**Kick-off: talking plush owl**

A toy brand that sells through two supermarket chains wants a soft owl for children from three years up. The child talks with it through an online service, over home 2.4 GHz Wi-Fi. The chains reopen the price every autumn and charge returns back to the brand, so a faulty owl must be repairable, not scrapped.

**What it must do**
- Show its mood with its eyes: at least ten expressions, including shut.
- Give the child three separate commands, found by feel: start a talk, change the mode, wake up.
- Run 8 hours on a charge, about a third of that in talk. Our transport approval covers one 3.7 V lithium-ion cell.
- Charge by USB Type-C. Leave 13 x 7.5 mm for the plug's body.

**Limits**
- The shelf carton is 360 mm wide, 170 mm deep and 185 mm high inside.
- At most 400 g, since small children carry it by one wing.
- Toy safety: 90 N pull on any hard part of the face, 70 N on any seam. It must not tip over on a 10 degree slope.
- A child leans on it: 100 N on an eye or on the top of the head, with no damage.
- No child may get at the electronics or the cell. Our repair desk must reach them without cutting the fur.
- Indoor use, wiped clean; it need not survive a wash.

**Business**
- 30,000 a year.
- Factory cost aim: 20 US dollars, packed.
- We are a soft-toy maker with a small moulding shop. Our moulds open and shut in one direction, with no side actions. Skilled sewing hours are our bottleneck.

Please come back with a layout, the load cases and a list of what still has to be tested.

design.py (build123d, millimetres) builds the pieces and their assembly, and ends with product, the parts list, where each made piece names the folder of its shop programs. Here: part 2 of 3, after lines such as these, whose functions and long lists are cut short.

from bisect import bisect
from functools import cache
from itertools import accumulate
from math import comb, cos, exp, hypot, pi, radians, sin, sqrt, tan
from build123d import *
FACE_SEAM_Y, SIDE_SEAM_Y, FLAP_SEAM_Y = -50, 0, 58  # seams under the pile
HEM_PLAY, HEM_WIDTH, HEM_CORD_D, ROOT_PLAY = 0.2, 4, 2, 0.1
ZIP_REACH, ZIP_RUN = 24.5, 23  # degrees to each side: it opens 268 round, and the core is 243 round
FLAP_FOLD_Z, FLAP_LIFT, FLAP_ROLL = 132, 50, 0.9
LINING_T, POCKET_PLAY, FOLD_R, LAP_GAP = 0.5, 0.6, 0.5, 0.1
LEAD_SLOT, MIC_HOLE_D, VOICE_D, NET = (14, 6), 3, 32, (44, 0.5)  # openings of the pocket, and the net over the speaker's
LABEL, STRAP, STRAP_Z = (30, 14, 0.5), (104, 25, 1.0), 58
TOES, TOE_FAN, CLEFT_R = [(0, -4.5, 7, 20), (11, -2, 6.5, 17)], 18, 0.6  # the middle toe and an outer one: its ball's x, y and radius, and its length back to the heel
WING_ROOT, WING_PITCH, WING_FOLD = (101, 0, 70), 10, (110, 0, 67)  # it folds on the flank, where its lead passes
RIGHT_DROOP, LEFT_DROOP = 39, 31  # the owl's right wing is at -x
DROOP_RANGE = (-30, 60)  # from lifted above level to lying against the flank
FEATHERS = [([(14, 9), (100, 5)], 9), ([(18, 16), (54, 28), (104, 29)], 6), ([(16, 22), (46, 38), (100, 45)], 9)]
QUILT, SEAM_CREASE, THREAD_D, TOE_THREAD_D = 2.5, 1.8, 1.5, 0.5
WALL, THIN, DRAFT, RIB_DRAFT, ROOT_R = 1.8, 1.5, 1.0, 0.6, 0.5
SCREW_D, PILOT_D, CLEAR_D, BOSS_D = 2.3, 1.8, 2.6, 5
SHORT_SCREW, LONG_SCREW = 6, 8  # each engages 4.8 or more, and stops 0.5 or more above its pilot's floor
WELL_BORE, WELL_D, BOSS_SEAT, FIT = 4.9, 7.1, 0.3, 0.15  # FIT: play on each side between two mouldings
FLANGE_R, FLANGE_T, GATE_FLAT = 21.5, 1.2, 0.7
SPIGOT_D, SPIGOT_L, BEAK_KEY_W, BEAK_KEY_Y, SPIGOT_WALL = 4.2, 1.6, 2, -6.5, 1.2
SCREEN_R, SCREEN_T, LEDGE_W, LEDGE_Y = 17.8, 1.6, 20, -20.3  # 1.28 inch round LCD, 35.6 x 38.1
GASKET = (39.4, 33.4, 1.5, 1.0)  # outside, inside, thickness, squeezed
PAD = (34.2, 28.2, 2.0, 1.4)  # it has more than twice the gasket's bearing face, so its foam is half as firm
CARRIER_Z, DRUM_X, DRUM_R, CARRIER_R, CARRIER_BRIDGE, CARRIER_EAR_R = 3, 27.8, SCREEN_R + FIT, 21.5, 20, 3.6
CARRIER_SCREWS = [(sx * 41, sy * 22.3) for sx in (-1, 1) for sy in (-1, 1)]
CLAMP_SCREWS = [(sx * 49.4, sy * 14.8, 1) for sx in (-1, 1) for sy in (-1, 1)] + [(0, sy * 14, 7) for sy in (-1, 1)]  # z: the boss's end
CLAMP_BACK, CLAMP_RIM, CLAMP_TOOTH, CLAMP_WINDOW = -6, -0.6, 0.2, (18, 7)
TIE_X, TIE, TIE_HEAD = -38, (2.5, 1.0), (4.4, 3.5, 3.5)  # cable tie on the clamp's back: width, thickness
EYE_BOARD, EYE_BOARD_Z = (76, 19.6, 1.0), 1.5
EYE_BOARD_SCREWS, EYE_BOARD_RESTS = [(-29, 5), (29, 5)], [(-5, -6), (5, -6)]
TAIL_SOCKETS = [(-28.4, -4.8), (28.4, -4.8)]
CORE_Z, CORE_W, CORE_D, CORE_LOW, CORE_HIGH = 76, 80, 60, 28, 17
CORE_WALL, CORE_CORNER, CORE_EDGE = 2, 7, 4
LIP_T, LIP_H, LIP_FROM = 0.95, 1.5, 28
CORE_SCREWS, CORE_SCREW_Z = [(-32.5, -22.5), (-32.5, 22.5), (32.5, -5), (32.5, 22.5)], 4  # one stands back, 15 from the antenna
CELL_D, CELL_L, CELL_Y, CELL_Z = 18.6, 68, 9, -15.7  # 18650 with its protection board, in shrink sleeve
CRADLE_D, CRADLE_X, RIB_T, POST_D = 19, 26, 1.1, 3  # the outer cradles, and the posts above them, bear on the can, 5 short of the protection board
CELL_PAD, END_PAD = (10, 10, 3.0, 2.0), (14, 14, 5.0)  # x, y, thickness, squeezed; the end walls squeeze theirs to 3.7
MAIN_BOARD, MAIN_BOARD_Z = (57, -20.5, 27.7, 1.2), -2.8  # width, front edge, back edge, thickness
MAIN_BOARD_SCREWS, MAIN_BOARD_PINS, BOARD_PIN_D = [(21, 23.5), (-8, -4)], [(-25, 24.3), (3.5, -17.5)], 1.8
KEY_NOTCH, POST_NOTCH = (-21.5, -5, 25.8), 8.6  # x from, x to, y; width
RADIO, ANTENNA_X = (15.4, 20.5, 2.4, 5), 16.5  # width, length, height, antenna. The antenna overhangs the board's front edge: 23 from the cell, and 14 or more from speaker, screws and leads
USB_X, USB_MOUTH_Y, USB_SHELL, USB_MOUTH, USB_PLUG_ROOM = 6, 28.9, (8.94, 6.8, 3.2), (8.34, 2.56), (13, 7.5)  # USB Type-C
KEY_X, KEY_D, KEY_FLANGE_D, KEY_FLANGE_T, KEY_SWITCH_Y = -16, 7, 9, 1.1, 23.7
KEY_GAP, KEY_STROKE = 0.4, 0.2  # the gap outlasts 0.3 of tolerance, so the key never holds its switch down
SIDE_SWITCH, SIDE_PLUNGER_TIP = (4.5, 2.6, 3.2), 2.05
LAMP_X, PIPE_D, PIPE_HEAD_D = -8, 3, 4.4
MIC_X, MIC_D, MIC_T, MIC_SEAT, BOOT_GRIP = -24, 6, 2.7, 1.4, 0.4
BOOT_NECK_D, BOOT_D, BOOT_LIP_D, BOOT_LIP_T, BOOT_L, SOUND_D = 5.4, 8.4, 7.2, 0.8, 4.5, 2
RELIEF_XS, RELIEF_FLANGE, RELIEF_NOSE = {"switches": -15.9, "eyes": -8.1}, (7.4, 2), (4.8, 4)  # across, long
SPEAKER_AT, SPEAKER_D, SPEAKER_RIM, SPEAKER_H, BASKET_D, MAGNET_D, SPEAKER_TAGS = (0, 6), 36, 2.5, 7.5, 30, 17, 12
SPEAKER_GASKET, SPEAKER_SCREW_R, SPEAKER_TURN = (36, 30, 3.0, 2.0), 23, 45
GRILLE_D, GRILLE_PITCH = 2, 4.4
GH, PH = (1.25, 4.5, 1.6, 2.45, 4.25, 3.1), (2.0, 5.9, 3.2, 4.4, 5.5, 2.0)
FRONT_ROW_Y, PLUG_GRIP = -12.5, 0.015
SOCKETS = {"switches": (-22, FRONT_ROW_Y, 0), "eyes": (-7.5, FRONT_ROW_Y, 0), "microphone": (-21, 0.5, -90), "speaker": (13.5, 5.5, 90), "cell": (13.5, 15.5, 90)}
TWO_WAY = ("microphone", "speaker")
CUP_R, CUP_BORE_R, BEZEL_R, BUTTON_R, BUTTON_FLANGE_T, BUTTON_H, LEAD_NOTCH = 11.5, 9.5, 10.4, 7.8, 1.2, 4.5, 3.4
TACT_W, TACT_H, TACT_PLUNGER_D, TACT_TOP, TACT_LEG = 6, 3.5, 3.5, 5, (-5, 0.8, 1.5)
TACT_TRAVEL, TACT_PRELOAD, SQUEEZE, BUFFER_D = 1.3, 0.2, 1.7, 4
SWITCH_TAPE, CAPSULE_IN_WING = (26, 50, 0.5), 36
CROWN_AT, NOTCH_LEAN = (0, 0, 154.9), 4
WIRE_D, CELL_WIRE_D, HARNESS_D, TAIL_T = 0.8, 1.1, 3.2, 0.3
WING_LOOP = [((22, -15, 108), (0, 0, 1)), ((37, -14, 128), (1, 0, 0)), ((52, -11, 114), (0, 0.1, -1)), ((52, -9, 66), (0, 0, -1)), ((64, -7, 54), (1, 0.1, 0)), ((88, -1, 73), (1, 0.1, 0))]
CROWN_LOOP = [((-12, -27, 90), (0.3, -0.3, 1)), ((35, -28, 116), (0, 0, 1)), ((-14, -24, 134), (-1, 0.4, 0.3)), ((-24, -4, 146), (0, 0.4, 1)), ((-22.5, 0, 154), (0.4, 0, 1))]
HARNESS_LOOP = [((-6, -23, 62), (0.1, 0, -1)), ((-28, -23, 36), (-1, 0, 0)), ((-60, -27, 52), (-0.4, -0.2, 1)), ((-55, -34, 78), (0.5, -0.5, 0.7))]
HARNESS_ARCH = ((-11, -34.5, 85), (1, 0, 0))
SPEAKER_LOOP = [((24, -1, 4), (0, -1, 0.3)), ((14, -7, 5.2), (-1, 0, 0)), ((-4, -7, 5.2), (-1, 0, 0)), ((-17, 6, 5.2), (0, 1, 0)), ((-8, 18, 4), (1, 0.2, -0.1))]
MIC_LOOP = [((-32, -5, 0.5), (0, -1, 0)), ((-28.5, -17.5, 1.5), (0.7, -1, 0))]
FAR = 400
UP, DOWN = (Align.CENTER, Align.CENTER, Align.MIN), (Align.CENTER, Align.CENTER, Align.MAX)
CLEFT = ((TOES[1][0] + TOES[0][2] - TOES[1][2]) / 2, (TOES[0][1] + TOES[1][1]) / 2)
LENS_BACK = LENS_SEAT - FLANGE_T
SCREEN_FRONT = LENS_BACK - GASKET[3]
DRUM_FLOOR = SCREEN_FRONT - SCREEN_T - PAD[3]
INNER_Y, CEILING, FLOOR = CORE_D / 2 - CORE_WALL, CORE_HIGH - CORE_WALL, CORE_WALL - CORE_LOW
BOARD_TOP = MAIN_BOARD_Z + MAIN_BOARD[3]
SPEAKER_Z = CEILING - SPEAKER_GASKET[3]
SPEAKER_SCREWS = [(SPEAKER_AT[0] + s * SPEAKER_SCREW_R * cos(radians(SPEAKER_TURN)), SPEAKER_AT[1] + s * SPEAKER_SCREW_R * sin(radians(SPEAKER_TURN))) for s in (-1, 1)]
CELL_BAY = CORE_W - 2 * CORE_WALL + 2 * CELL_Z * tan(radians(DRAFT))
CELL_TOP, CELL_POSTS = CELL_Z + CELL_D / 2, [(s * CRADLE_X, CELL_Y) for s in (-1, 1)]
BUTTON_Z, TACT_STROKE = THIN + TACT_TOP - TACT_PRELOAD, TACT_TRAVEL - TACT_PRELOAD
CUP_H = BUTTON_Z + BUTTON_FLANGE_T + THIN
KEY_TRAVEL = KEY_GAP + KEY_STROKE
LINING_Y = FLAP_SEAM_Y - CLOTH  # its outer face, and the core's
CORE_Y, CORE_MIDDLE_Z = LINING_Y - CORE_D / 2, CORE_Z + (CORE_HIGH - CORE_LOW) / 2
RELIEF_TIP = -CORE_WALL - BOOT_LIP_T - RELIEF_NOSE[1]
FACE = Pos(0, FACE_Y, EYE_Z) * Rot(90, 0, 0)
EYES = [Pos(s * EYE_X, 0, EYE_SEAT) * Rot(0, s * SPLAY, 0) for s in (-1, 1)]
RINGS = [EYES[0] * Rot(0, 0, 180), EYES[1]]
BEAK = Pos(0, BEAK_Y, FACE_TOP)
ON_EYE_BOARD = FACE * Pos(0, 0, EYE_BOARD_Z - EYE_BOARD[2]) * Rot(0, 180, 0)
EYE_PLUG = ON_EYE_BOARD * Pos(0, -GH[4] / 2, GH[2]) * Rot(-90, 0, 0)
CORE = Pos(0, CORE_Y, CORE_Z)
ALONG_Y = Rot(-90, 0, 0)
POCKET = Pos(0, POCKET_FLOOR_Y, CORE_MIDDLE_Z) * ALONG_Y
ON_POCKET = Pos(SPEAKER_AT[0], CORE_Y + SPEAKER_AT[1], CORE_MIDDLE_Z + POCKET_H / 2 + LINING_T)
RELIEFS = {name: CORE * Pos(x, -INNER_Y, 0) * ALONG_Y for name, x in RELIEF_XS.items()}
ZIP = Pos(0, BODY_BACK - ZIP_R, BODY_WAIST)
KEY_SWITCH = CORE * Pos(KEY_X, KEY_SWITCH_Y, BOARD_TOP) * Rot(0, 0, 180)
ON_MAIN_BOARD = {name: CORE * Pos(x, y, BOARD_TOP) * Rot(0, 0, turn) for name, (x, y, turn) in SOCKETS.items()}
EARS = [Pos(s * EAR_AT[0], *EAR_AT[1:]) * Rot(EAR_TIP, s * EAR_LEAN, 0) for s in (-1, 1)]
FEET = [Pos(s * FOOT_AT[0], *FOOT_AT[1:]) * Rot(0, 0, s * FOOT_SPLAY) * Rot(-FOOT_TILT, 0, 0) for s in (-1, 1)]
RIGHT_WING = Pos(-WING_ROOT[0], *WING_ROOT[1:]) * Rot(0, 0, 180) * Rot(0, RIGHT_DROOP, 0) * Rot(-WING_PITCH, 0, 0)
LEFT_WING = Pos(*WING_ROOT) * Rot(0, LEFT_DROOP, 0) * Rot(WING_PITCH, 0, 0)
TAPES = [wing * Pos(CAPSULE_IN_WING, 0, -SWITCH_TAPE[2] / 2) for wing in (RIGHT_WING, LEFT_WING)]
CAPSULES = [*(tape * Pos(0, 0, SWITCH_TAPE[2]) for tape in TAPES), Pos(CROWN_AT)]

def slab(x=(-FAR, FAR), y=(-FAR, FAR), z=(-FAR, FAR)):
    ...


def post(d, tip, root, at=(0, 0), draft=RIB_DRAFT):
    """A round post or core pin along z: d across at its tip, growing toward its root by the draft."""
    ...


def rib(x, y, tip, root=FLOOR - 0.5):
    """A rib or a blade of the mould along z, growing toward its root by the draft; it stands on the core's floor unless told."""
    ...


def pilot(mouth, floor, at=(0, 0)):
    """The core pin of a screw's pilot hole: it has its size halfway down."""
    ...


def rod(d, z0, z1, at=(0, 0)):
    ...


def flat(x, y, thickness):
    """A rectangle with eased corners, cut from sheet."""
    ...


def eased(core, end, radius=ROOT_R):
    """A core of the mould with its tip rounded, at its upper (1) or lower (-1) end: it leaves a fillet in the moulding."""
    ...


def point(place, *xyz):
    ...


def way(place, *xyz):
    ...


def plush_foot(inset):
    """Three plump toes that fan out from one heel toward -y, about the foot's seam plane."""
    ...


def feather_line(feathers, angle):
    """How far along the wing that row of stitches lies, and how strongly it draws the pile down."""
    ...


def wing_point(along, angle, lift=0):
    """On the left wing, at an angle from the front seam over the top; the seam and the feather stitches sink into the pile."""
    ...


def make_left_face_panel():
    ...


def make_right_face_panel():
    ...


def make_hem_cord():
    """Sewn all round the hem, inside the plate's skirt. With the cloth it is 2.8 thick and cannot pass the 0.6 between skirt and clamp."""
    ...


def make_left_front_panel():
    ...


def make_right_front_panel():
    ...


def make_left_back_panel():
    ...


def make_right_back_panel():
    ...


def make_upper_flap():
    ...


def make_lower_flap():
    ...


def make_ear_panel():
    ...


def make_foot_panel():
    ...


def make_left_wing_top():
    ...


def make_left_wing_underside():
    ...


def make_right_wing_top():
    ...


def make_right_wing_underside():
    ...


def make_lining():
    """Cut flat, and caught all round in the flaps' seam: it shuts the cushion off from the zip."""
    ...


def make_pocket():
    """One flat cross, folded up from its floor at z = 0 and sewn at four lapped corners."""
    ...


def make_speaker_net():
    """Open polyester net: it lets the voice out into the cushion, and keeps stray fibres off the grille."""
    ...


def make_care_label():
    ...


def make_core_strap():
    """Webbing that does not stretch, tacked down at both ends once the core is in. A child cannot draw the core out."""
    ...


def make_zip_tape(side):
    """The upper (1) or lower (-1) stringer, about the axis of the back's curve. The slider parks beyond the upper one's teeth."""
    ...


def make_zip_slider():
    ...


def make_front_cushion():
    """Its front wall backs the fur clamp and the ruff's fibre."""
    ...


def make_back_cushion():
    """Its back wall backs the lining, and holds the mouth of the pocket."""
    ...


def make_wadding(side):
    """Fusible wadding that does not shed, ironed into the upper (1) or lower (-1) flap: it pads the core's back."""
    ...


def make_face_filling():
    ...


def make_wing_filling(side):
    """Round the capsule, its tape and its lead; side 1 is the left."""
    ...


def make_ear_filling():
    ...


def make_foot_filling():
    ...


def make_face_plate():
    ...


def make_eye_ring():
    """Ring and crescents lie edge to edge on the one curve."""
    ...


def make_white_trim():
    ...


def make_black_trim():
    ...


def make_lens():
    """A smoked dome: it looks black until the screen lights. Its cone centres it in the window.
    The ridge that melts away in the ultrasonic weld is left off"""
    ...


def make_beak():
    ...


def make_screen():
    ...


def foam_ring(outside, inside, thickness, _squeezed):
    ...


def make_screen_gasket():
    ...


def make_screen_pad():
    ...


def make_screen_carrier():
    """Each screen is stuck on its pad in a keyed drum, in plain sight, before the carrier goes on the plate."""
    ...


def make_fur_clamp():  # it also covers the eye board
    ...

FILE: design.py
def make_cable_tie():
    """Round the harness and a bar of the clamp's back, so that no pull reaches the eye board's plug."""
    width, thick = TIE
    with BuildPart() as part:
        with BuildSketch(Plane.YZ):
            for grow, mode in ((thick, Mode.ADD), (0, Mode.SUBTRACT)):
                with Locations((0, (THIN - HARNESS_D) / 2)):
                    RectangleRounded(HARNESS_D + 2 * grow, HARNESS_D + THIN + 2 * grow, grow + 0.1, mode=mode)
        extrude(amount=width / 2, both=True)
        with Locations((0, HARNESS_D / 2 + thick / 2, -0.3)):
            Box(*TIE_HEAD, align=(Align.CENTER, Align.MIN, Align.MAX))
    return part.part


def make_eye_board():
    with BuildPart() as part:
        with BuildSketch():
            RectangleRounded(*EYE_BOARD[:2], 1.5)
            with Locations(*EYE_BOARD_SCREWS):
                Circle(CLEAR_D / 2, mode=Mode.SUBTRACT)
        extrude(amount=EYE_BOARD[2])
    return part.part


def tub(depth, inset=0):
    """A core half's outside, or the room inset in it; depth is signed, from the parting."""
    with BuildPart() as shape:
        with BuildSketch():
            RectangleRounded(CORE_W - 2 * inset, CORE_D - 2 * inset, CORE_CORNER - inset)
        extrude(amount=depth * (1 - inset / abs(depth)), taper=DRAFT)
        fillet(shape.edges().group_by(Axis.Z)[-1 if depth > 0 else 0], CORE_EDGE - inset)
    return shape.part


def lip(play):
    """Along both ends, it locates one half in the other."""
    with BuildPart() as rim:
        with BuildSketch():
            for inset, mode in ((CORE_WALL - LIP_T - play, Mode.ADD), (CORE_WALL + play, Mode.SUBTRACT)):
                RectangleRounded(CORE_W - 2 * inset, CORE_D - 2 * inset, CORE_CORNER - inset, mode=mode)
            Rectangle(2 * (LIP_FROM - play), 2 * CORE_D, mode=Mode.SUBTRACT)
        extrude(amount=LIP_H + 2 * play)
    return rim.part


def openings():
    """Socket, key, lamp, microphone and leads all lie on the parting, so the moulds need no slides. Each fills its hole: the core is the speaker's closed box."""
    with BuildPart() as cutters:
        with BuildSketch(Plane.XZ.offset(0.5 - INNER_Y)):
            with Locations((USB_X, 0)):
                SlotOverall(USB_SHELL[0] + 0.7, USB_SHELL[2] + 0.5)
            for x, d in ((KEY_X, KEY_D + 0.4), (LAMP_X, PIPE_D + 2 * FIT)):
                with Locations((x, 0)):
                    Circle(d / 2)
        extrude(amount=-2 * CORE_WALL)
        with BuildSketch(Plane.XZ.offset(-USB_MOUTH_Y - 0.1)):
            with Locations((USB_X, 0)):
                SlotOverall(*USB_PLUG_ROOM)
        extrude(amount=-CORE_WALL)
        with BuildSketch(Plane.XZ.offset(INNER_Y - 0.5)):
            with Locations(*((x, 0) for x in (MIC_X, *RELIEF_XS.values()))):
                Circle((BOOT_NECK_D - BOOT_GRIP) / 2)
        extrude(amount=2 * CORE_WALL)
    return cutters.part


def make_core_base():
    with BuildPart() as part:
        add(tub(-CORE_LOW))
        add(tub(-CORE_LOW, CORE_WALL), mode=Mode.SUBTRACT)
        add(lip(0))
        # the cell's cradles reach up to its axis
        bed = Pos(0, CELL_Y, CELL_Z + (CRADLE_D - CELL_D) / 2) * Rot(0, 90, 0) * rod(CRADLE_D, -CELL_L, CELL_L)
        add([rib((x - RIB_T / 2, x + RIB_T / 2), (CELL_Y - CRADLE_D / 2 - THIN, CELL_Y + CRADLE_D / 2 + THIN), CELL_Z) - bed for x in (-CRADLE_X, 0, CRADLE_X)])
        for at in CORE_SCREWS:
            add(post(WELL_D, CORE_SCREW_Z, FLOOR - 0.5, at))
            add([post(WELL_BORE, CORE_SCREW_Z - THIN, -CORE_LOW, at), rod(CLEAR_D, 0, CORE_SCREW_Z, at)], mode=Mode.SUBTRACT)
        # the board's bosses, cored from beneath, and its locating pins
        tip = MAIN_BOARD_Z - SHORT_SCREW
        for at in MAIN_BOARD_SCREWS:
            add(post(BOSS_D, MAIN_BOARD_Z, FLOOR - 0.5, at))
            add([pilot(MAIN_BOARD_Z, tip, at), post(CLEAR_D, tip - THIN, -CORE_LOW, at)], mode=Mode.SUBTRACT)
        for at in MAIN_BOARD_PINS:
            add([post(POST_D, MAIN_BOARD_Z, FLOOR - 0.5, at), post(BOARD_PIN_D - 0.3, BOARD_TOP + 0.8, MAIN_BOARD_Z, at, 4)])
        add(openings(), mode=Mode.SUBTRACT)
    return part.part


def make_core_lid():
    seat = SPEAKER_Z - SPEAKER_RIM
    with BuildPart() as part:
        add(tub(CORE_HIGH))
        add([tub(CORE_HIGH, CORE_WALL), lip(FIT)], mode=Mode.SUBTRACT)
        for at, end in [(at, CORE_SCREW_Z) for at in CORE_SCREWS] + [(at, seat - BOSS_SEAT) for at in SPEAKER_SCREWS]:
            add(post(BOSS_D, end, CEILING + 0.5, at))
            add(pilot(end, min(end + LONG_SCREW + 1, CEILING + 0.6), at), mode=Mode.SUBTRACT)
        # speaker seat and grille
        add(post(SPEAKER_D + 2.6, seat + 0.3, CEILING + 0.5, SPEAKER_AT) - post(SPEAKER_D + 0.4, CEILING + 0.5, seat, SPEAKER_AT))
        with Locations((*SPEAKER_AT, CEILING)):
            for ring in range(4):
                with PolarLocations(ring * GRILLE_PITCH, 6 * ring or 1):
                    Cylinder(GRILLE_D / 2, CORE_WALL, align=UP, mode=Mode.SUBTRACT)
        # broad posts, cored from above, hold the cell down through its pads
        for at in CELL_POSTS:
            add(post(WELL_D, CELL_TOP + CELL_PAD[3], CEILING + 0.5, at))
            add(post(WELL_BORE - 0.5, CELL_TOP + CELL_PAD[3] + THIN, CORE_HIGH, at), mode=Mode.SUBTRACT)
        add(openings(), mode=Mode.SUBTRACT)
    return part.part


def main_board_corners():
    (width, front, back, _), (k0, k1, key_y) = MAIN_BOARD, KEY_NOTCH
    w, x, y0, y1 = width / 2, CRADLE_X - POST_NOTCH / 2, CELL_Y - POST_NOTCH / 2, CELL_Y + POST_NOTCH / 2
    side = [(w, front), (w, y0), (x, y0), (x, y1), (w, y1), (w, back)]
    return [*side, (k1, back), (k1, key_y), (k0, key_y), (k0, back), *((-u, v) for u, v in side[::-1])]


def make_main_board():
    with BuildPart() as part:
        with BuildSketch() as outline:
            Polygon(*main_board_corners(), align=None)
            fillet(outline.vertices(), 0.7)
            for spots, d in ((MAIN_BOARD_SCREWS, CLEAR_D), (MAIN_BOARD_PINS, BOARD_PIN_D + 0.2)):
                with Locations(*spots):
                    Circle(d / 2, mode=Mode.SUBTRACT)
        extrude(amount=MAIN_BOARD[3])
    return part.part


def make_power_key():
    """Along z, from the face of its flange that bears on the wall. It is flush when the switch closes, so the wall takes a hard press."""
    reach = INNER_Y - KEY_SWITCH_Y - SIDE_PLUNGER_TIP - KEY_GAP
    with BuildPart() as part:
        Cylinder(KEY_D / 2, CORE_WALL + KEY_TRAVEL, align=UP)
        fillet(part.edges().group_by(Axis.Z)[-1], 0.6)
        Cylinder(KEY_FLANGE_D / 2, KEY_FLANGE_T, align=DOWN)
        Cylinder(1.2, reach, align=DOWN)
        with Locations((0, 0, CORE_WALL + KEY_TRAVEL + 5.5)):
            Sphere(6, mode=Mode.SUBTRACT)  # finger dish
    return part.part


def make_light_pipe():
    """Along y, from the wall's inside; a collar at each end holds it in the wall."""
    with BuildPart() as part:
        with BuildSketch():
            Polygon((0, -1.5), (PIPE_HEAD_D / 2, -1.5), (PIPE_HEAD_D / 2, -FIT), (PIPE_D / 2, -FIT), (PIPE_D / 2, CORE_WALL + FIT),
                    (PIPE_HEAD_D / 2, CORE_WALL + FIT), (PIPE_HEAD_D / 2, CORE_WALL + 1.2), (0, CORE_WALL + 1.2), align=None)
        revolve(axis=Axis.Y)
    return part.part


def make_microphone_boot():
    """Along z, from the wall's inside; it sits in the wall like a grommet."""
    with BuildPart() as part:
        with BuildSketch(Plane.XZ):
            out = -CORE_WALL - BOOT_LIP_T
            Polygon((SOUND_D / 2, out), (BOOT_LIP_D / 2, out), (BOOT_LIP_D / 2, -CORE_WALL), (BOOT_NECK_D / 2, -CORE_WALL), (BOOT_NECK_D / 2, 0), (BOOT_D / 2, 0),
                    (BOOT_D / 2, BOOT_L), ((MIC_D - BOOT_GRIP) / 2, BOOT_L), ((MIC_D - BOOT_GRIP) / 2, MIC_SEAT), (SOUND_D / 2, MIC_SEAT), align=None)
        revolve(axis=Axis.Z)
    return part.part


def make_strain_relief():
    """Along z, from the wall's inside. It is moulded on to its leads, and the core's halves close on its neck: a pull ends in the wall."""
    (flange, thick), out = RELIEF_FLANGE, -CORE_WALL - BOOT_LIP_T
    with BuildPart() as part:
        with BuildSketch(Plane.XZ):
            Polygon((HARNESS_D / 2, RELIEF_TIP), (RELIEF_NOSE[0] / 2, RELIEF_TIP), (LEAD_SLOT[1] / 2, out), (flange / 2, out), (flange / 2, -CORE_WALL),
                    (BOOT_NECK_D / 2, -CORE_WALL), (BOOT_NECK_D / 2, 0), (flange / 2, 0), (flange / 2, thick), (HARNESS_D / 2, thick), align=None)
        revolve(axis=Axis.Z)
    return part.part


def make_microphone():
    with BuildPart() as part:
        Cylinder(MIC_D / 2, MIC_T, align=UP)
        chamfer(part.edges().filter_by(GeomType.CIRCLE), 0.3)
    return part.part


def make_speaker():
    """Its front is z = 0, the magnet points down."""
    with BuildPart() as part:
        with BuildSketch(Plane.XZ):
            Polygon((0, -1), (5, -2), (BASKET_D / 2 - 0.5, -0.6), (BASKET_D / 2 - 0.5, 0), (SPEAKER_D / 2, 0), (SPEAKER_D / 2, -SPEAKER_RIM), (BASKET_D / 2, -SPEAKER_RIM),
                    (MAGNET_D / 2 + 1, -2 * SPEAKER_RIM), (MAGNET_D / 2, -2 * SPEAKER_RIM), (MAGNET_D / 2, -SPEAKER_H), (0, -SPEAKER_H), align=None)
        revolve(axis=Axis.Z)
        with Locations((0, SPEAKER_TAGS, -SPEAKER_RIM)):
            Box(6, 3.5, SPEAKER_RIM, align=DOWN)  # solder tags
    return part.part


def make_speaker_gasket():
    return foam_ring(*SPEAKER_GASKET)


def make_speaker_clamp():
    with BuildPart() as part:
        with BuildSketch():
            Circle(SPEAKER_D / 2 + 1.5)
            SlotCenterToCenter(2 * SPEAKER_SCREW_R, 2 * CARRIER_EAR_R)
            Circle(BASKET_D / 2 + 0.3, mode=Mode.SUBTRACT)
            with GridLocations(2 * SPEAKER_SCREW_R, 0, 2, 1):
                Circle(CLEAR_D / 2, mode=Mode.SUBTRACT)
        extrude(amount=THIN)
        add([rod(BOSS_D + 2 * FIT, THIN - BOSS_SEAT, THIN, (s * SPEAKER_SCREW_R, 0)) for s in (-1, 1)], mode=Mode.SUBTRACT)  # they locate it on the bosses
    return part.part


def make_cell():
    with BuildPart() as part:
        Cylinder(CELL_D / 2, CELL_L)
        fillet(part.edges().filter_by(GeomType.CIRCLE), 0.5)
    return part.part


def make_cell_pad():
    return flat(*CELL_PAD[:3])


def make_end_pad():
    """Between each end of the cell and the core's wall."""
    return flat(*END_PAD)


# ======== Bought electrical parts. Each stands on its board at z = 0
def plug_body(series, ways, play=0):
    pitch, beyond, back, front, height, out = series
    half = ((ways - 1) * pitch + beyond) / 2 - 1 + play
    body = slab((-half, half), (-front - out, back - 1), (0.6 - play, height - 0.9 + play))
    return body + slab((-0.8 - play, 0.8 + play), (-front - out / 2, back - 1), (1, height - 0.45 + play))  # with its key


def plug(series, ways):
    with BuildPart() as part:
        add(plug_body(series, ways))
    return part.part


def socket(series, ways):
    pitch, beyond, back, front, height, _ = series
    half = ((ways - 1) * pitch + beyond) / 2
    with BuildPart() as part:
        add(slab((-half, half), (-front, back), (0, height)))
        add(plug_body(series, ways, -PLUG_GRIP), mode=Mode.SUBTRACT)
    return part.part


def make_tail_socket():
    with BuildPart() as part:
        add(slab((-4.55, 4.55), (-4.4, 1.2), (0, 2)))
        add(slab((-3.3, 3.3), (-5, -1), (0.7, 1.3)), mode=Mode.SUBTRACT)
    return part.part


def make_usb_socket():
    width, length, height = USB_SHELL
    with BuildPart() as part:
        with BuildSketch(Plane.XZ):
            with Locations((0, height / 2)):
                SlotOverall(width, height)
        extrude(amount=length / 2, both=True)
        with BuildSketch(Plane.XZ.offset(length / 2)):
            with Locations((0, height / 2)):
                SlotOverall(*USB_MOUTH)
                Rectangle(6.7, 0.7, mode=Mode.SUBTRACT)  # tongue
        extrude(amount=0.6 - length, mode=Mode.SUBTRACT)
    return part.part


def make_radio_module():
    """Its antenna lies on the -y side of y = 0, the board's front edge."""
    width, length, height, antenna = RADIO
    with BuildPart() as part:
        add(slab((-width / 2, width / 2), (-antenna, length - antenna), (0, 0.8)))
        add(slab((0.6 - width / 2, width / 2 - 0.6), (0.6, length - antenna - 0.6), (0, height)))  # shield
    return part.part


def make_key_switch():
    with BuildPart() as part:
        Box(*SIDE_SWITCH, align=UP)
        add(slab((-1.05, 1.05), (-FAR, -0.5 + KEY_STROKE), (0.95, 2.25)), mode=Mode.SUBTRACT)
    return part.part


def make_key_plunger():
    with BuildPart() as part:
        add(slab((-1, 1), (-SIDE_PLUNGER_TIP, -0.5), (1, 2.2)))
    return part.part


def make_tact_switch():
    x, y, z = TACT_LEG
    with BuildPart() as part:
        Box(TACT_W, TACT_W, TACT_H, align=UP)
        add(rod(TACT_PLUNGER_D + 0.1, TACT_H - 1.5 - TACT_STROKE, TACT_H), mode=Mode.SUBTRACT)
        add([slab((x, -TACT_W / 2), (s * y - 0.35, s * y + 0.35), (z - 0.15, z + 0.15)) for s in (-1, 1)])
    return part.part


def make_tact_plunger():
    with BuildPart() as part:
        add(rod(TACT_PLUNGER_D, TACT_H - 1.5, TACT_TOP - TACT_PRELOAD))
    return part.part


def make_screw(length):
    with BuildPart() as part:
        with BuildSketch(Plane.XZ):
            Polygon((0, -length), (0.23, -length), (SCREW_D / 2, 1.84 - length), (SCREW_D / 2, 0), (2.2, 0), (2.2, 1.1), (1.45, 1.9), (0, 1.9), align=None)
        revolve(axis=Axis.Z)
        with Locations((0, 0, 1.9)):
            for turn in (0, 90):
                Box(2.2, 0.5, 1.1, rotation=(0, 0, turn), align=DOWN, mode=Mode.SUBTRACT)
    return part.part

def make_capsule_cup():
    with BuildPart() as part:
        add(post(2 * CUP_R - 0.2, 0, CUP_H))
        fillet(part.edges().group_by(Axis.Z)[0], 1.5)
        add([eased(post(2 * CUP_BORE_R, THIN, CUP_H), -1), rod(2 * (BEZEL_R + FIT), CUP_H - THIN, CUP_H)], mode=Mode.SUBTRACT)
        # the button lands on these, with its buffer squeezed by a fifth
        with PolarLocations(CUP_BORE_R - 0.5, 6, 30):
            add(post(2.2, BUTTON_Z - SQUEEZE, THIN))
        # seat for the switch, open toward its legs
        half = TACT_W / 2 + FIT
        add(slab((-half - RIB_T, half + RIB_T), (-half - RIB_T, half + RIB_T), (THIN, THIN + 2)))
        add(slab((-half, half), (-half, half), (THIN, CUP_H)), mode=Mode.SUBTRACT)
        add(slab((-TACT_W, 0), (-LEAD_NOTCH / 2, LEAD_NOTCH / 2), (THIN, CUP_H)), mode=Mode.SUBTRACT)
        with BuildSketch(Plane.YZ.offset(-TACT_W)):
            with Locations((0, THIN + 0.5)):
                Trapezoid(LEAD_NOTCH, CUP_H, 90 + NOTCH_LEAN, align=(Align.CENTER, Align.MIN))
        extrude(amount=-CUP_R, mode=Mode.SUBTRACT)
    return part.part


def make_lead_potting():
    """Hot-melt that anchors both wires, so that no pull reaches the solder, and shuts the notch against fibres."""
    outside, across, floor = 0.25 - CUP_R, (-LEAD_NOTCH / 2, LEAD_NOTCH / 2), THIN + 0.5
    with BuildPart() as part:
        with BuildSketch(Plane.YZ.offset(outside)):
            with Locations((0, floor)):
                Trapezoid(LEAD_NOTCH, CUP_H - THIN - floor, 90 + NOTCH_LEAN, align=(Align.CENTER, Align.MIN))
        extrude(amount=CUP_R - CUP_BORE_R - 0.45)
        add(slab((outside, -TACT_W - 1), across, (floor, BUTTON_Z - SQUEEZE - 0.4)))
        with BuildSketch(Plane.YZ):
            with Locations(*((s * TACT_LEG[1], THIN + TACT_LEG[2]) for s in (-1, 1))):
                Circle(WIRE_D / 2 + 0.05)
        extrude(amount=-CUP_R, mode=Mode.SUBTRACT)
        add(make_capsule_cup(), mode=Mode.SUBTRACT)
    return part.part


def make_capsule_bezel():
    """As welded: the ridge that melts away in the weld is left off"""
    with BuildPart() as part:
        Cylinder(BEZEL_R, THIN, align=UP)
        Cylinder(BUTTON_R + 0.2, THIN, align=UP, mode=Mode.SUBTRACT)
        chamfer(part.edges().group_by(Axis.Z)[-1], 0.3)
        add(slab(x=(BEZEL_R - GATE_FLAT, FAR)), mode=Mode.SUBTRACT)  # the gate's scar stands clear of the cup
    return part.part


def make_capsule_button():
    with BuildPart() as part:
        add(post(2 * BUTTON_R - 0.1, BUTTON_H, 0))
        fillet(part.edges().group_by(Axis.Z)[-1], 1.5)
        Cylinder(CUP_BORE_R - 0.2, BUTTON_FLANGE_T, align=UP)
        add(slab(x=(CUP_BORE_R - 0.2 - GATE_FLAT, FAR)), mode=Mode.SUBTRACT)  # the gate's scar stands clear of the cup
        add(eased(post(2 * (BUTTON_R - THIN), BUTTON_H - THIN, 0), 1), mode=Mode.SUBTRACT)
        with Locations((0, 0, BUTTON_H - THIN)):  # seat of the buffer
            Cylinder(BUFFER_D / 2 + 1, 1, align=DOWN)
            Cylinder((BUFFER_D - BOOT_GRIP) / 2, 1, align=DOWN, mode=Mode.SUBTRACT)
    return part.part


def make_switch_buffer():
    """Silicone of 50 Shore A, between the button and the plunger."""
    with BuildPart() as part:
        Cylinder(BUFFER_D / 2, BUTTON_H - THIN, align=UP)
    return part.part


def make_switch_tape():
    """Caught in the wing's seam at both ends, it carries the capsule."""
    return flat(*SWITCH_TAPE)


def plug_tail(name, series=GH, across=0):
    """Where the wires leave a plug on the main board."""
    place = ON_MAIN_BOARD[name]
    return point(place, across, -series[3] - series[5], series[4] / 2), way(place, 0, -1, 0)


def along(loop, place=Location(), side=1):
    return [(point(place, side * x, y, z), way(place, side * dx, dy, dz).normalized()) for (x, y, z), (dx, dy, dz) in loop]


def on(place, xyz, direction):
    return along([(xyz, direction)], place)[0]


def switch_routes():
    """From the strain relief, through the cushion's joint, to the seam at each wing's root and to the crown capsule. A loop lets the core be plugged in outside its pocket."""
    nose = RELIEFS["switches"]
    start = lambda x, lean: [on(nose, (0, 0, RELIEF_TIP), (0, 0, -1)), on(nose, (x, -4, RELIEF_TIP - 6), lean)]
    return [[*start(-3.5, (-0.3, -1, -0.2)), *along(WING_LOOP, side=-1), on(RIGHT_WING, (0, 0, 0), (1, 0, 0))],
            [*start(7, (0.8, -1, 0)), *along(WING_LOOP), on(LEFT_WING, (0, 0, 0), (1, 0, 0))],
            [*start(1, (0.1, -0.6, -1)), *along(CROWN_LOOP)]]


def harness_route():
    """From the strain relief, through the tie on the clamp's back, to the eye board's plug."""
    return [on(RELIEFS["eyes"], (0, 0, RELIEF_TIP), (0, 0, -1)), *along(HARNESS_LOOP), on(FACE, (TIE_X, 0, CLAMP_BACK - HARNESS_D / 2), (1, 0, 0)),
            *along([HARNESS_ARCH]), on(EYE_PLUG, (0, -GH[3] - GH[5], GH[4] / 2), (0, 1, 0))]


def cable(d, finish, stops):
    return {"d": d, "finish": finish, "through": [[body, list(p), list(direction)] for body, p, direction in stops]}


def thread(d, finish, body, line):
    return cable(d, finish, [(body, p, (line[min(k + 1, len(line) - 1)] - line[max(k - 1, 0)]).normalized()) for k, p in enumerate(line)])


def at(place, xyz, direction, body="body"):
    return body, *on(place, xyz, direction)


def switch_wires():
    """Three pairs from the one six-way plug to the legs of the switches. Each wing's pair passes between two stitches of the side seam."""
    wires = []
    for k, (far, route, capsule) in enumerate(zip(("right wing", "left wing", "body"), switch_routes(), CAPSULES)):
        for s, colour in ((-1, "yellow plastic"), (1, "black plastic")):
            pin = 2 * k + (s + 1) / 2
            ring = RELIEFS["switches"] * Rot(0, 0, 180 - 60 * pin)
            stops = [("body", *plug_tail("switches", GH, (pin - 2.5) * GH[0])), *(at(ring, ((HARNESS_D - WIRE_D) / 2 - 0.2, 0, z), (0, 0, -1)) for z in (RELIEF_FLANGE[1], RELIEF_TIP))]
            pair = Vector(0, 1, 0) if far == "body" else None
            stops += [("body", p + (pair or d.cross(Vector(0, 1, 0)).normalized()) * s * WIRE_D * 0.6, d) for p, d in route[1:]]
            stops += [at(capsule, (x, s * TACT_LEG[1], THIN + TACT_LEG[2]), (1, 0, 0), far) for x in (-CUP_R, TACT_LEG[0])]
            wires.append(cable(WIRE_D, colour, stops))
    return wires


def core_wires():
    wires = []
    for s, colour in ((-1, "black plastic"), (1, "red plastic")):
        loop = lambda stops: [("body", p + Vector(0, 0, s * WIRE_D * 0.6), d) for p, d in along(stops, CORE)]
        tag = at(CORE, (SPEAKER_AT[0] - s * 2, SPEAKER_AT[1] + SPEAKER_TAGS, SPEAKER_Z - 2 * SPEAKER_RIM), (0, 0, 1))
        wires.append(cable(WIRE_D, colour, [("body", *plug_tail("speaker", GH, s * GH[0] / 2)), *loop(SPEAKER_LOOP), tag]))
        pad = at(CORE, (MIC_X, MIC_SEAT + MIC_T - INNER_Y, s), (0, -1, 0))
        wires.append(cable(WIRE_D, colour, [("body", *plug_tail("microphone", GH, s * GH[0] / 2)), *loop(MIC_LOOP), pad]))
    for k, colour in ((-1, "red plastic"), (0, "black plastic"), (1, "white plastic")):
        x = CELL_L / 2 - 1.5
        wires.append(cable(CELL_WIRE_D, colour, [("body", *plug_tail("cell", PH, k * PH[0])), at(CORE, (x - 3, SOCKETS["cell"][1] + 1.3 * k, 3.5), (1, -0.3, 0)),
                                                 at(CORE, (x + 1, CELL_Y + 1.5 * k + 1, -0.5), (0, -0.5, -1)), at(CORE, (x, CELL_Y + 1.5 * k, CELL_TOP - 0.1), (0, 0, -1))]))
    return wires


def face_wires():
    stops = [plug_tail("eyes"), on(RELIEFS["eyes"], (0, 0, RELIEF_FLANGE[1]), (0, 0, -1)), *harness_route()]
    harness = cable(HARNESS_D, "grey plastic", [("body", *stop) for stop in stops])
    mouth_z = EYE_BOARD_Z - EYE_BOARD[2] - 1
    tails = [cable(TAIL_T, "#c8862a plastic", [at(FACE * eye, (0, LEDGE_Y, SCREEN_FRONT - SCREEN_T / 2), (0, -1, 0)), at(FACE, (x, -25.5, 5.5), (0, 0, -1)),
                                               at(FACE, (x, -19, mouth_z), (0, 1, 0)), at(FACE, (x, y - 1, mouth_z), (0, 1, 0))])
             for eye, (x, y) in zip(EYES, TAIL_SOCKETS)]
    return [harness, *tails]


def toe_stitches():
    """The threads that draw the cloth in between the toes."""
    touching = plush_foot(-TOE_THREAD_D / 2)
    ray = lambda side, a: Axis((side * CLEFT[0], CLEFT[1], 0), (side * sin(radians(TOE_FAN / 2)) * cos(a), -cos(radians(TOE_FAN / 2)) * cos(a), sin(a)))
    cleft = lambda side: [max((p for p, _ in touching.find_intersection_points(line)), key=line.direction.dot) for line in (ray(side, radians(a)) for a in range(-100, 101, 20))]
    return [thread(TOE_THREAD_D, "#b9805a fabric", "body", [point(foot, *p) for p in cleft(side)]) for foot in FEET for side in (-1, 1)]


def feather_stitches():
    """Cream satin stitch, drawn as one cord for each scallop"""
    runs = []
    for body, wing, hand in (("right wing", RIGHT_WING, -1), ("left wing", LEFT_WING, 1)):
        for feathers in FEATHERS:
            for (a0, _), (a1, _) in zip(feathers[0], feathers[0][1:]):
                angles = [a0 + (a1 - a0) * (1 - cos(pi * k / 8)) / 2 for k in range(9)]
                line = [point(wing, p.X, hand * p.Y, p.Z) for p in (wing_point(feather_line(feathers, a)[0], a, THREAD_D / 2) for a in angles)]
                runs.append(thread(THREAD_D, "#ecdfcf fabric", body, line))
    return runs


if __name__ == "__main__":
    short_screw, long_screw, ear_panel, foot_panel = make_screw(SHORT_SCREW), make_screw(LONG_SCREW), make_ear_panel(), make_foot_panel()
    FLIP = Rot(180, 0, 0)
    copies = lambda piece, places: [place * piece for place in places]
    assembly = Compound(children=[
        make_left_back_panel(),  # Left back panel-1
        make_right_back_panel(),  # Right back panel-1
        make_left_front_panel(),  # Left front panel-1
        make_right_front_panel(),  # Right front panel-1
        make_left_face_panel(),  # Left face panel-1
        make_right_face_panel(),  # Right face panel-1
        make_upper_flap(),  # Upper flap-1
        make_lower_flap(),  # Lower flap-1
        ZIP * make_zip_tape(1),  # Upper zip tape-1
        ZIP * make_zip_tape(-1),  # Lower zip tape-1
        ZIP * Rot(0, 0, -ZIP_RUN) * make_zip_slider(),  # Zip slider-1
        make_wadding(1),  # Upper wadding-1
        make_wadding(-1),  # Lower wadding-1
        Pos(0, LINING_Y - LINING_T, CORE_MIDDLE_Z) * ALONG_Y * make_lining(),  # Lining-1
        POCKET * make_pocket(),  # Pocket-1
        ON_POCKET * make_speaker_net(),  # Speaker net-1
        Pos(0, LINING_Y, CORE_Z + CORE_HIGH + LABEL[1]) * ALONG_Y * make_care_label(),  # Care label-1
        Pos(0, LINING_Y, STRAP_Z) * ALONG_Y * make_core_strap(),  # Core strap-1
        make_back_cushion(),  # Back cushion-1
        make_front_cushion(),  # Front cushion-1
        make_face_filling(),  # Face filling-1
        *copies(ear_panel, [ear * Rot(0, 0, turn) for ear in EARS for turn in (0, 180)]),  # Ear panel
        *copies(make_ear_filling(), EARS),  # Ear filling
        *copies(foot_panel, [foot * Rot(0, turn, 0) for foot in FEET for turn in (0, 180)]),  # Foot panel
        *copies(make_foot_filling(), FEET),  # Foot filling
        RIGHT_WING * make_right_wing_top(),  # Right wing top-1
        LEFT_WING * make_left_wing_top(),  # Left wing top-1
        RIGHT_WING * make_right_wing_underside(),  # Right wing underside-1
        LEFT_WING * make_left_wing_underside(),  # Left wing underside-1
        RIGHT_WING * make_wing_filling(-1),  # Right wing filling-1
        LEFT_WING * make_wing_filling(1),  # Left wing filling-1
        *copies(make_switch_tape(), TAPES),  # Switch tape
        *copies(make_capsule_cup(), CAPSULES),  # Capsule cup
        *copies(make_tact_switch(), [c * Pos(0, 0, THIN) for c in CAPSULES]),  # Tact switch
        *copies(make_tact_plunger(), [c * Pos(0, 0, THIN) for c in CAPSULES]),  # Tact plunger
        *copies(make_lead_potting(), CAPSULES),  # Lead potting
        *copies(make_capsule_button(), [c * Pos(0, 0, BUTTON_Z) for c in CAPSULES]),  # Capsule button
        *copies(make_switch_buffer(), [c * Pos(0, 0, BUTTON_Z) for c in CAPSULES]),  # Switch buffer
        *copies(make_capsule_bezel(), [c * Pos(0, 0, CUP_H - THIN) for c in CAPSULES]),  # Capsule bezel
        FACE * make_face_plate(),  # Face plate-1
        *copies(make_black_trim(), [FACE * ring for ring in RINGS]),  # Black trim
        *copies(make_white_trim(), [FACE * ring for ring in RINGS]),  # White trim
        *copies(make_lens(), [FACE * eye * Rot(0, 0, 90) for eye in EYES]),  # Lens
        *copies(make_eye_ring(), [FACE * ring for ring in RINGS]),  # Eye ring
        FACE * BEAK * make_beak(),  # Beak-1
        FACE * BEAK * Pos(0, 0, -SPIGOT_L - THIN) * FLIP * long_screw,  # Long screw-1
        *copies(make_screen_gasket(), [FACE * eye * Pos(0, 0, LENS_BACK - GASKET[2]) for eye in EYES]),  # Screen gasket
        *copies(make_screen(), [FACE * eye * Pos(0, 0, SCREEN_FRONT) for eye in EYES]),  # Screen
        *copies(make_screen_pad(), [FACE * eye * Pos(0, 0, DRUM_FLOOR + PAD[3] - PAD[2]) for eye in EYES]),  # Screen pad
        FACE * make_screen_carrier(),  # Screen carrier-1
        *copies(short_screw, [FACE * Pos(x, y, CARRIER_Z) * FLIP for x, y in CARRIER_SCREWS]),  # Short screw
        ON_EYE_BOARD * Pos(0, 0, -EYE_BOARD[2]) * make_eye_board(),  # Eye board-1
        *copies(make_tail_socket(), [ON_EYE_BOARD * Pos(x, y) for x, y in TAIL_SOCKETS]),  # Tail socket
        EYE_PLUG * socket(GH, 10),  # Upright socket-1
        *copies(short_screw, [ON_EYE_BOARD * Pos(x, y) for x, y in EYE_BOARD_SCREWS]),  # Short screw
        FACE * Pos(0, 0, HEM_CORD_D / 2) * make_hem_cord(),  # Hem cord-1
        FACE * make_fur_clamp(),  # Fur clamp-1
        FACE * Pos(TIE_X, 0, CLAMP_BACK) * make_cable_tie(),  # Cable tie-1
        *copies(long_screw, [FACE * Pos(x, y, z - THIN) * FLIP for x, y, z in CLAMP_SCREWS]),  # Long screw
        CORE * make_core_base(),  # Core base-1
        CORE * Pos(0, CELL_Y, CELL_Z) * Rot(0, 90, 0) * make_cell(),  # Cell-1
        *copies(make_cell_pad(), [CORE * Pos(x, y, CELL_TOP) for x, y in CELL_POSTS]),  # Cell pad
        *copies(make_end_pad(), [CORE * Pos(s * CELL_BAY / 2, CELL_Y, CELL_Z) * Rot(0, -s * (90 - DRAFT), 0) for s in (-1, 1)]),  # End pad
        CORE * Pos(0, 0, MAIN_BOARD_Z) * make_main_board(),  # Main board-1
        CORE * Pos(USB_X, USB_MOUTH_Y - USB_SHELL[1] / 2, BOARD_TOP) * Rot(0, 0, 180) * make_usb_socket(),  # USB socket-1
        CORE * Pos(ANTENNA_X, MAIN_BOARD[1], BOARD_TOP) * make_radio_module(),  # Radio module-1
        KEY_SWITCH * make_key_switch(),  # Key switch-1
        KEY_SWITCH * make_key_plunger(),  # Key plunger-1
        *copies(socket(GH, 2), [ON_MAIN_BOARD[name] for name in TWO_WAY]),  # Lead socket
        *copies(plug(GH, 2), [ON_MAIN_BOARD[name] for name in TWO_WAY]),  # Lead plug
        ON_MAIN_BOARD["switches"] * socket(GH, 6),  # Switch socket-1
        ON_MAIN_BOARD["switches"] * plug(GH, 6),  # Switch plug-1
        *copies(make_strain_relief(), RELIEFS.values()),  # Strain relief
        ON_MAIN_BOARD["eyes"] * socket(GH, 10),  # Harness socket-1
        *copies(plug(GH, 10), [ON_MAIN_BOARD["eyes"], EYE_PLUG]),  # Harness plug
        ON_MAIN_BOARD["cell"] * socket(PH, 3),  # Cell socket-1
        ON_MAIN_BOARD["cell"] * plug(PH, 3),  # Cell plug-1
        *copies(short_screw, [CORE * Pos(x, y, BOARD_TOP) for x, y in MAIN_BOARD_SCREWS]),  # Short screw
        CORE * Pos(KEY_X, INNER_Y, 0) * ALONG_Y * make_power_key(),  # Power key-1
        CORE * Pos(LAMP_X, INNER_Y, 0) * make_light_pipe(),  # Light pipe-1
        CORE * Pos(MIC_X, -INNER_Y, 0) * ALONG_Y * make_microphone_boot(),  # Microphone boot-1
        CORE * Pos(MIC_X, MIC_SEAT - INNER_Y, 0) * ALONG_Y * make_microphone(),  # Microphone-1
        CORE * make_core_lid(),  # Core lid-1
        CORE * Pos(*SPEAKER_AT, CEILING - SPEAKER_GASKET[2]) * make_speaker_gasket(),  # Speaker gasket-1
        CORE * Pos(*SPEAKER_AT, SPEAKER_Z) * make_speaker(),  # Speaker-1
        CORE * Pos(*SPEAKER_AT, SPEAKER_Z - SPEAKER_RIM - THIN) * Rot(0, 0, SPEAKER_TURN) * make_speaker_clamp(),  # Speaker clamp-1
        *copies(short_screw, [CORE * Pos(x, y, SPEAKER_Z - SPEAKER_RIM - THIN) * FLIP for x, y in SPEAKER_SCREWS]),  # Short screw
        *copies(long_screw, [CORE * Pos(x, y, CORE_SCREW_Z - THIN) * FLIP for x, y in CORE_SCREWS]),  # Long screw
    ])

    WHITE_FUR, BROWN_FUR, TAN_FUR = "#f4f2ee fabric", "#94532f fabric", "#dba477 fabric"
    ZIP_KIND = "nylon coil zip No. 3, closed end, 140 mm"
    made = lambda name, material, finish, **more: {name: {"folder": name.lower().replace(" ", "_"), "material": material, "finish": finish, **more}}
    bought = lambda name, what, finish, grams, **more: {name: {"bought": what, "finish": finish, "grams": grams, **more}}
    some = lambda name, first, last: [f"{name}-{k}" for k in range(first, last + 1)]
    put = lambda names, direction, travel: {"put": names if isinstance(names, list) else [names], "from": list(direction), "travel": travel}
    FRONT, BACK, ABOVE, BELOW = (0, -1, 0), (0, 1, 0), (0, 0, 1), (0, 0, -1)
    eye_axes = [way(FACE * eye, 0, 0, 1) for eye in EYES]
    buttons, plungers = ([f"{where} {what}" for where in ("right wing", "left wing", "crown")] for what in ("button", "switch"))
    wings = (("right wing", "Right wing", RIGHT_WING), ("left wing", "Left wing", LEFT_WING))
    SIDES, GORES = ("Right", "Left"), ("back", "front", "face")
    plugged = lambda copy, name, series: {"put": [copy], "path": [list(way(ON_MAIN_BOARD[name], 0, -series[2] - series[3], 0)), [0, 0, 25]]}

    product = {
        "name": "GuGu plush owl, talking AI companion",
        "yearly": 30000,
        "pieces": {name: entry for group in [
            *(made(name, "fabric", WHITE_FUR) for name in (*(f"{side} {gore} panel" for gore in GORES for side in SIDES), "Upper flap", "Lower flap", "Ear panel")),
            *(made(f"{side} wing {half}", "fabric", BROWN_FUR) for side in SIDES for half in ("top", "underside")),
            *(made(f"{half} cushion", "foam", "white foam") for half in ("Front", "Back")),
            made("Foot panel", "fabric", TAN_FUR), *(made(name, "fabric", "light grey fabric") for name in ("Lining", "Pocket")),
            *(made(name, "fabric", "white fabric") for name in ("Care label", "Core strap", "Switch tape", "Speaker net")),
            made("Switch buffer", "silicone", "white rubber"), made("Strain relief", "TPE", "grey rubber"),
            made("Face plate", "ABS", "#e9bf9f plastic"), made("Eye ring", "PC", "#7fcbe2 plastic"), made("Beak", "ABS", "black plastic"),
            made("White trim", "PC", "white plastic"), made("Black trim", "PC", "black plastic"),
            made("Lens", "PC", "#2c2c32 clear"), made("Light pipe", "PC", "clear"), made("Microphone boot", "silicone", "black rubber"),
            *(made(name, "foam", "black foam") for name in ("Screen gasket", "Screen pad", "Speaker gasket", "Cell pad", "End pad")),
            *(made(name, "ABS", "black plastic") for name in ("Screen carrier", "Speaker clamp")),
            *(made(name, "ABS", "#d9d9d4 plastic") for name in ("Fur clamp", "Core base", "Core lid", "Capsule cup", "Capsule bezel")),
            *(made(name, "ABS", "#7fcbe2 plastic") for name in ("Power key", "Capsule button")),
            made("Main board", "FR4", "green"), made("Eye board", "FR4", "green"),
            *(bought(f"{name} filling", "polyester fibre filling", "white felt", grams, material="felt")
              for name, grams in (("Face", 4.2), ("Right wing", 2.1), ("Left wing", 2.1), ("Ear", 0.1), ("Foot", 0.1))),
            *(bought(f"{name} wadding", "fusible polyester wadding", "white felt", grams, material="felt") for name, grams in (("Upper", 1.0), ("Lower", 0.7))),
            bought("Hem cord", "braided polyester cord 2 mm", "white fabric", 0.7, material="fabric"),
            bought("Cable tie", "nylon cable tie 2.5 x 100", "white plastic", 0.1, material="PA6"),
            *(bought(f"{side} zip tape", ZIP_KIND, WHITE_FUR, 0.6, material="fabric") for side in ("Upper", "Lower")),
            bought("Zip slider", ZIP_KIND, "white paint", 0.5),
            bought("Screen", "round IPS LCD display 1.28 inch 240 x 240 GC9A01, 3.3 V, with backlight and flexible tail", "#101014 plastic", 4),
            bought("Cell", "Li-ion cell 18650 3.7 V 1200 mAh with protection circuit, thermistor and leads", "#2f62c4 plastic", 34),
            bought("Speaker", "speaker 36 mm 4 ohm 2 W", "zinc steel", 9),
            bought("Microphone", "electret microphone 6 x 2.7", "aluminium", 0.3),
            *(bought(f"Tact {name}", "rubber-dome tactile switch 6 x 6 x 5, 2.5 N, 1.3 travel, self-returning", "black plastic", grams)
              for name, grams in (("switch", 0.25), ("plunger", 0.05))),
            bought("Lead potting", "hot-melt adhesive", "#e8e0c8 plastic", 0.05),
            bought("Key switch", "side-push tactile switch Alps SKRT, self-returning", "steel", 0.08),
            bought("Key plunger", "side-push tactile switch Alps SKRT, self-returning", "black plastic", 0.02),
            bought("USB socket", "USB Type-C receptacle GCT USB4125, 5 V 3 A", "nickel", 0.7),
            bought("Radio module", "2.4 GHz Wi-Fi module Espressif ESP32-S3-MINI-1, 3.3 V", "steel", 1.2),
            bought("Tail socket", "FPC connector Hirose FH12-12S-0.5SH", "#e8e0c8 plastic", 0.15),
            bought("Lead socket", "connector JST SM02B-GHS-TB, 1 A", "#e8e0c8 plastic", 0.1),
            bought("Switch socket", "connector JST SM06B-GHS-TB, 1 A", "#e8e0c8 plastic", 0.2),
            bought("Harness socket", "connector JST SM10B-GHS-TB, 1 A", "#e8e0c8 plastic", 0.3),
            bought("Upright socket", "connector JST BM10B-GHS-TBT, 1 A", "#e8e0c8 plastic", 0.3),
            bought("Cell socket", "connector JST S3B-PH-SM4-TB, 2 A", "#e8e0c8 plastic", 0.4),
            bought("Lead plug", "plug JST GHR-02V-S", "white plastic", 0.1),
            bought("Switch plug", "plug JST GHR-06V-S", "white plastic", 0.2),
            bought("Harness plug", "plug JST GHR-10V-S", "white plastic", 0.3),
            bought("Cell plug", "plug JST PHR-3", "white plastic", 0.2),
            {"Short screw": {"bought": f"TAPPING {SCREW_D}x{SHORT_SCREW}"}, "Long screw": {"bought": f"TAPPING {SCREW_D}x{LONG_SCREW}"}},
        ] for name, entry in group.items()},
        "bodies": {
            "body": ["Left back panel-1"],
            **{body: [*(f"{wing} {name}-1" for name in ("top", "underside", "filling")), *(f"{name}-{k}" for name in ("Switch tape", "Capsule cup", "Capsule bezel", "Tact switch", "Lead potting"))]
               for k, (body, wing, _) in enumerate(wings, 1)},
            **{body: [f"Capsule button-{k}", f"Switch buffer-{k}"] for k, body in enumerate(buttons, 1)},
            **{body: [f"Tact plunger-{k}"] for k, body in enumerate(plungers, 1)},
            "power key": ["Power key-1"],
            "key switch": ["Key plunger-1"],
            "zip": ["Zip slider-1"],
            "flap": ["Upper flap-1", "Upper zip tape-1", "Upper wadding-1"],
        },
        "joins": [
            *([f"Right {gore} panel-1", f"Left {gore} panel-1", "sew"] for gore in GORES),
            *([f"{side} {gore} panel-1", copy, "sew"] for side in SIDES for gore, copy in (
                ("back", f"{side} front panel-1"), ("front", f"{side} face panel-1"), ("back", "Upper flap-1"), ("back", "Lower flap-1"), ("back", "Lining-1"), ("face", "Hem cord-1"))),
            *([f"{a}-1", f"{b}-1", "sew"] for a, b in (
                ("Upper zip tape", "Upper flap"), ("Lower zip tape", "Lower flap"), ("Pocket", "Lining"), ("Speaker net", "Pocket"), ("Care label", "Lining"), ("Core strap", "Lining"))),
            *([f"{name}-{k}", copy, "sew"] for name in ("Ear panel", "Foot panel") for k, side in zip((1, 3), SIDES) for copy in (f"{name}-{k + 1}", f"{side} front panel-1")),
            *([copy, f"{wing} underside-1", "sew"] for k, (_, wing, _) in enumerate(wings, 1) for copy in (f"{wing} top-1", f"Switch tape-{k}")),
            *([f"{side} wing underside-1", f"{side} {gore} panel-1", "sew"] for side in SIDES for gore in GORES[:2]),
            # water-based contact adhesive joins the cushion's halves, and holds the crown capsule in the socket between them
            ["Front cushion-1", "Back cushion-1", "glue"], *(["Capsule cup-3", f"{half} cushion-1", "glue"] for half in ("Front", "Back")),
            *([f"Capsule bezel-{k}", f"Capsule cup-{k}", "weld"] for k in (1, 2, 3)),
            *([f"{name}-{k}", f"Capsule cup-{k}", "glue"] for name in ("Tact switch", "Lead potting") for k in (1, 2, 3)),
            *([f"Lens-{k}", "Face plate-1", "weld"] for k in (1, 2)), *([f"Screen gasket-{k}", f"Lens-{k}", "glue"] for k in (1, 2)),
            *([f"Screen pad-{k}", copy, "glue"] for k in (1, 2) for copy in (f"Screen-{k}", "Screen carrier-1")),
            *([f"{name} pad-{k}", under, "glue"] for name, under in (("Cell", "Cell-1"), ("End", "Core base-1")) for k in (1, 2)),
            *([f"Switch buffer-{k}", f"Capsule button-{k}", "press"] for k in (1, 2, 3)),

            *([f"{name}-{k}", "Face plate-1", "glue"] for k in (1, 2) for name in ("Eye ring", "White trim", "Black trim")),
            *([f"Capsule cup-{k}", f"Switch tape-{k}", "glue"] for k in (1, 2)),
            ["Speaker gasket-1", "Core lid-1", "glue"], *([f"{side} wadding-1", f"{side} flap-1", "glue"] for side in ("Upper", "Lower")),
            ["Microphone-1", "Microphone boot-1", "press"],
            *([name, "Eye board-1", "solder"] for name in ("Tail socket-1", "Tail socket-2", "Upright socket-1")),
            *([name, "Main board-1", "solder"] for name in ("USB socket-1", "Radio module-1", "Key switch-1", "Harness socket-1", "Switch socket-1", "Cell socket-1", *some("Lead socket", 1, 2))),
            *([f"Lead plug-{k}", f"Lead socket-{k}", "press"] for k in (1, 2)), ["Switch plug-1", "Switch socket-1", "press"],
            ["Harness plug-1", "Harness socket-1", "press"], ["Harness plug-2", "Upright socket-1", "press"], ["Cell plug-1", "Cell socket-1", "press"],
        ],
        "joints": [
            # Positive lifts a wing. Its seam bends every way and the stuffing springs it back to its droop
            *({"name": body, "type": "hinge", "on": "body", "moves": body, "at": [s * WING_FOLD[0], *WING_FOLD[1:]], "axis": [0, -s, 0],
               "range": [droop - DROOP_RANGE[1], droop - DROOP_RANGE[0]], "flexes": f"{wing} underside-1", "holds_by": [f"{wing} underside-1", f"{side} back panel-1"]}
              for side, (body, wing, _), s, droop in zip(SIDES, wings, (-1, 1), (RIGHT_DROOP, LEFT_DROOP))),
            *({"name": name, "type": "slide", "on": on, "moves": name, "at": list(point(c, 0, 0, BUTTON_Z)), "axis": list(way(c, 0, 0, -1)), "range": [0, stroke]}
              for names, stroke in ((buttons, SQUEEZE), (plungers, TACT_STROKE)) for name, on, c in zip(names, ("right wing", "left wing", "body"), CAPSULES)),
            *({"name": name, "type": "slide", "on": "body", "moves": name, "at": list(point(CORE, KEY_X, INNER_Y, 0)), "axis": list(FRONT), "range": [0, travel]}
              for name, travel in (("power key", KEY_TRAVEL), ("key switch", KEY_STROKE))),
            # The slider follows the back's curve. Once it is run open, both flaps gape between their seams and bare
            # the socket, key and lamp
            {"name": "zip", "type": "hinge", "on": "body", "moves": "zip", "at": list(ZIP.position), "axis": list(ABOVE), "range": [0, 2 * ZIP_RUN]},
            {"name": "flap", "type": "hinge", "on": "body", "moves": "flap", "at": [0, FLAP_SEAM_Y, FLAP_FOLD_Z], "axis": [1, 0, 0], "range": [0, FLAP_LIFT],
             "after": {"zip": 2 * ZIP_RUN}, "flexes": "Upper flap-1", "holds_by": "hand"},
        ],
        "stops": [
            *({"joint": name, "at": end, "between": [f"Capsule button-{k}", f"{stop}-{k}"]}
              for k, name in enumerate(buttons, 1) for end, stop in ((0, "Capsule bezel"), (SQUEEZE, "Capsule cup"))),
            *({"joint": name, "at": TACT_STROKE, "between": [f"Tact plunger-{k}", f"Tact switch-{k}"]} for k, name in enumerate(plungers, 1)),
            {"joint": "power key", "at": 0, "between": ["Power key-1", "Core base-1"]},
            {"joint": "power key", "at": KEY_TRAVEL, "between": ["Power key-1", "Key plunger-1"]},
            {"joint": "key switch", "at": KEY_STROKE, "between": ["Key plunger-1", "Key switch-1"]},
        ],
        # each switch's own dome pushes its plunger back, and the button with it
        "followers": [{"joint": "key switch", "between": ["Key plunger-1", "Power key-1"], "toward": -1},
                      *({"joint": name, "between": [f"Tact plunger-{k}", f"Switch buffer-{k}"], "toward": -1} for k, name in enumerate(plungers, 1))],
        # Rails: VBUS 5 V 1 A from the USB socket through a resettable fuse to the 0.5 A charger. VBAT 3.7 V from the protected cell by three wires (plus, minus,
        #   thermistor) and a resettable fuse. VSYS, 1.3 A at its peak, feeds amplifier and regulator: from VBUS through a Schottky diode, or else from VBAT through
        #   a P-channel switch, so the charger sees the cell alone and ends at 50 mA. 3V3 0.5 A from the regulator to radio module, screens, microphone stage
        #   and accelerometer. Talking takes about 0.23 A, and waiting with dimmed screens 0.1 A: 8 hours with a third of them in talk.
        # Screens: SPI, 3V3 and backlight by the ten-core harness to the eye board, and on by their flexible tails.
        # Speaker: class D amplifier, two wires. Microphone: preamplifier and ADC, two wires. Wing and crown switches: an input and two wires each.
        # With no drives there is no stop circuit. The power key starts the regulator and the controller holds it on; a long press, a low cell or the watchdog
        #   lets go. Off, it takes 0.02 mA: a cell shipped at 30% lasts two years.
        "cables": [*switch_wires(), *core_wires(), *face_wires(), *feather_stitches(), *toe_stitches()],
        "order": [
            *({"group": f"button {k}", "steps": [{"put": [f"Capsule button-{k}"]}, put(f"Switch buffer-{k}", way(c, 0, 0, -1), 6)]} for k, c in enumerate(CAPSULES, 1)),
            *({"group": f"capsule {k}", "steps": [
                {"put": [f"Capsule cup-{k}"]},
                put([f"Tact switch-{k}", f"Tact plunger-{k}"], way(c, 0, 0, 1), 12), {"put": [f"Lead potting-{k}"], "in_place": "poured"},
                *(put(name, way(c, 0, 0, 1), 12) for name in (f"@button {k}", f"Capsule bezel-{k}")), *([put(f"Switch tape-{k}", way(c, 0, 0, -1), 5)] if k <= len(TAPES) else [])]}
              for k, c in enumerate(CAPSULES, 1)),
            *({"group": body, "steps": [
                {"put": [f"{wing} underside-1"]}, *(put(name, way(place, 0, 0, 1), 35) for name in (f"{wing} filling-1", f"@capsule {k}", f"{wing} top-1"))]}
              for k, (body, wing, place) in enumerate(wings, 1)),
            *({"group": f"{name.lower()} {k}", "steps": [
                {"put": [f"{name} panel-{2 * k - 1}"]}, *(put(copy, way(place, *side), 25) for copy in (f"{name} filling-{k}", f"{name} panel-{2 * k}"))]}
              for name, places, side in (("Ear", EARS, BACK), ("Foot", FEET, BELOW)) for k, place in enumerate(places, 1)),
            {"group": "screens", "steps": [{"put": ["Screen carrier-1"]}, *(put(some(name, 1, 2), FRONT, 15) for name in ("Screen pad", "Screen"))]},
            {"group": "ruff", "steps": [{"put": ["Left face panel-1"]}, put("Right face panel-1", (-1, 0, 0), 20), put("Hem cord-1", FRONT, 30)]},
            {"group": "eye board", "steps": [{"put": ["Eye board-1"]}, put(["Tail socket-1", "Tail socket-2", "Upright socket-1"], BACK, 10)]},
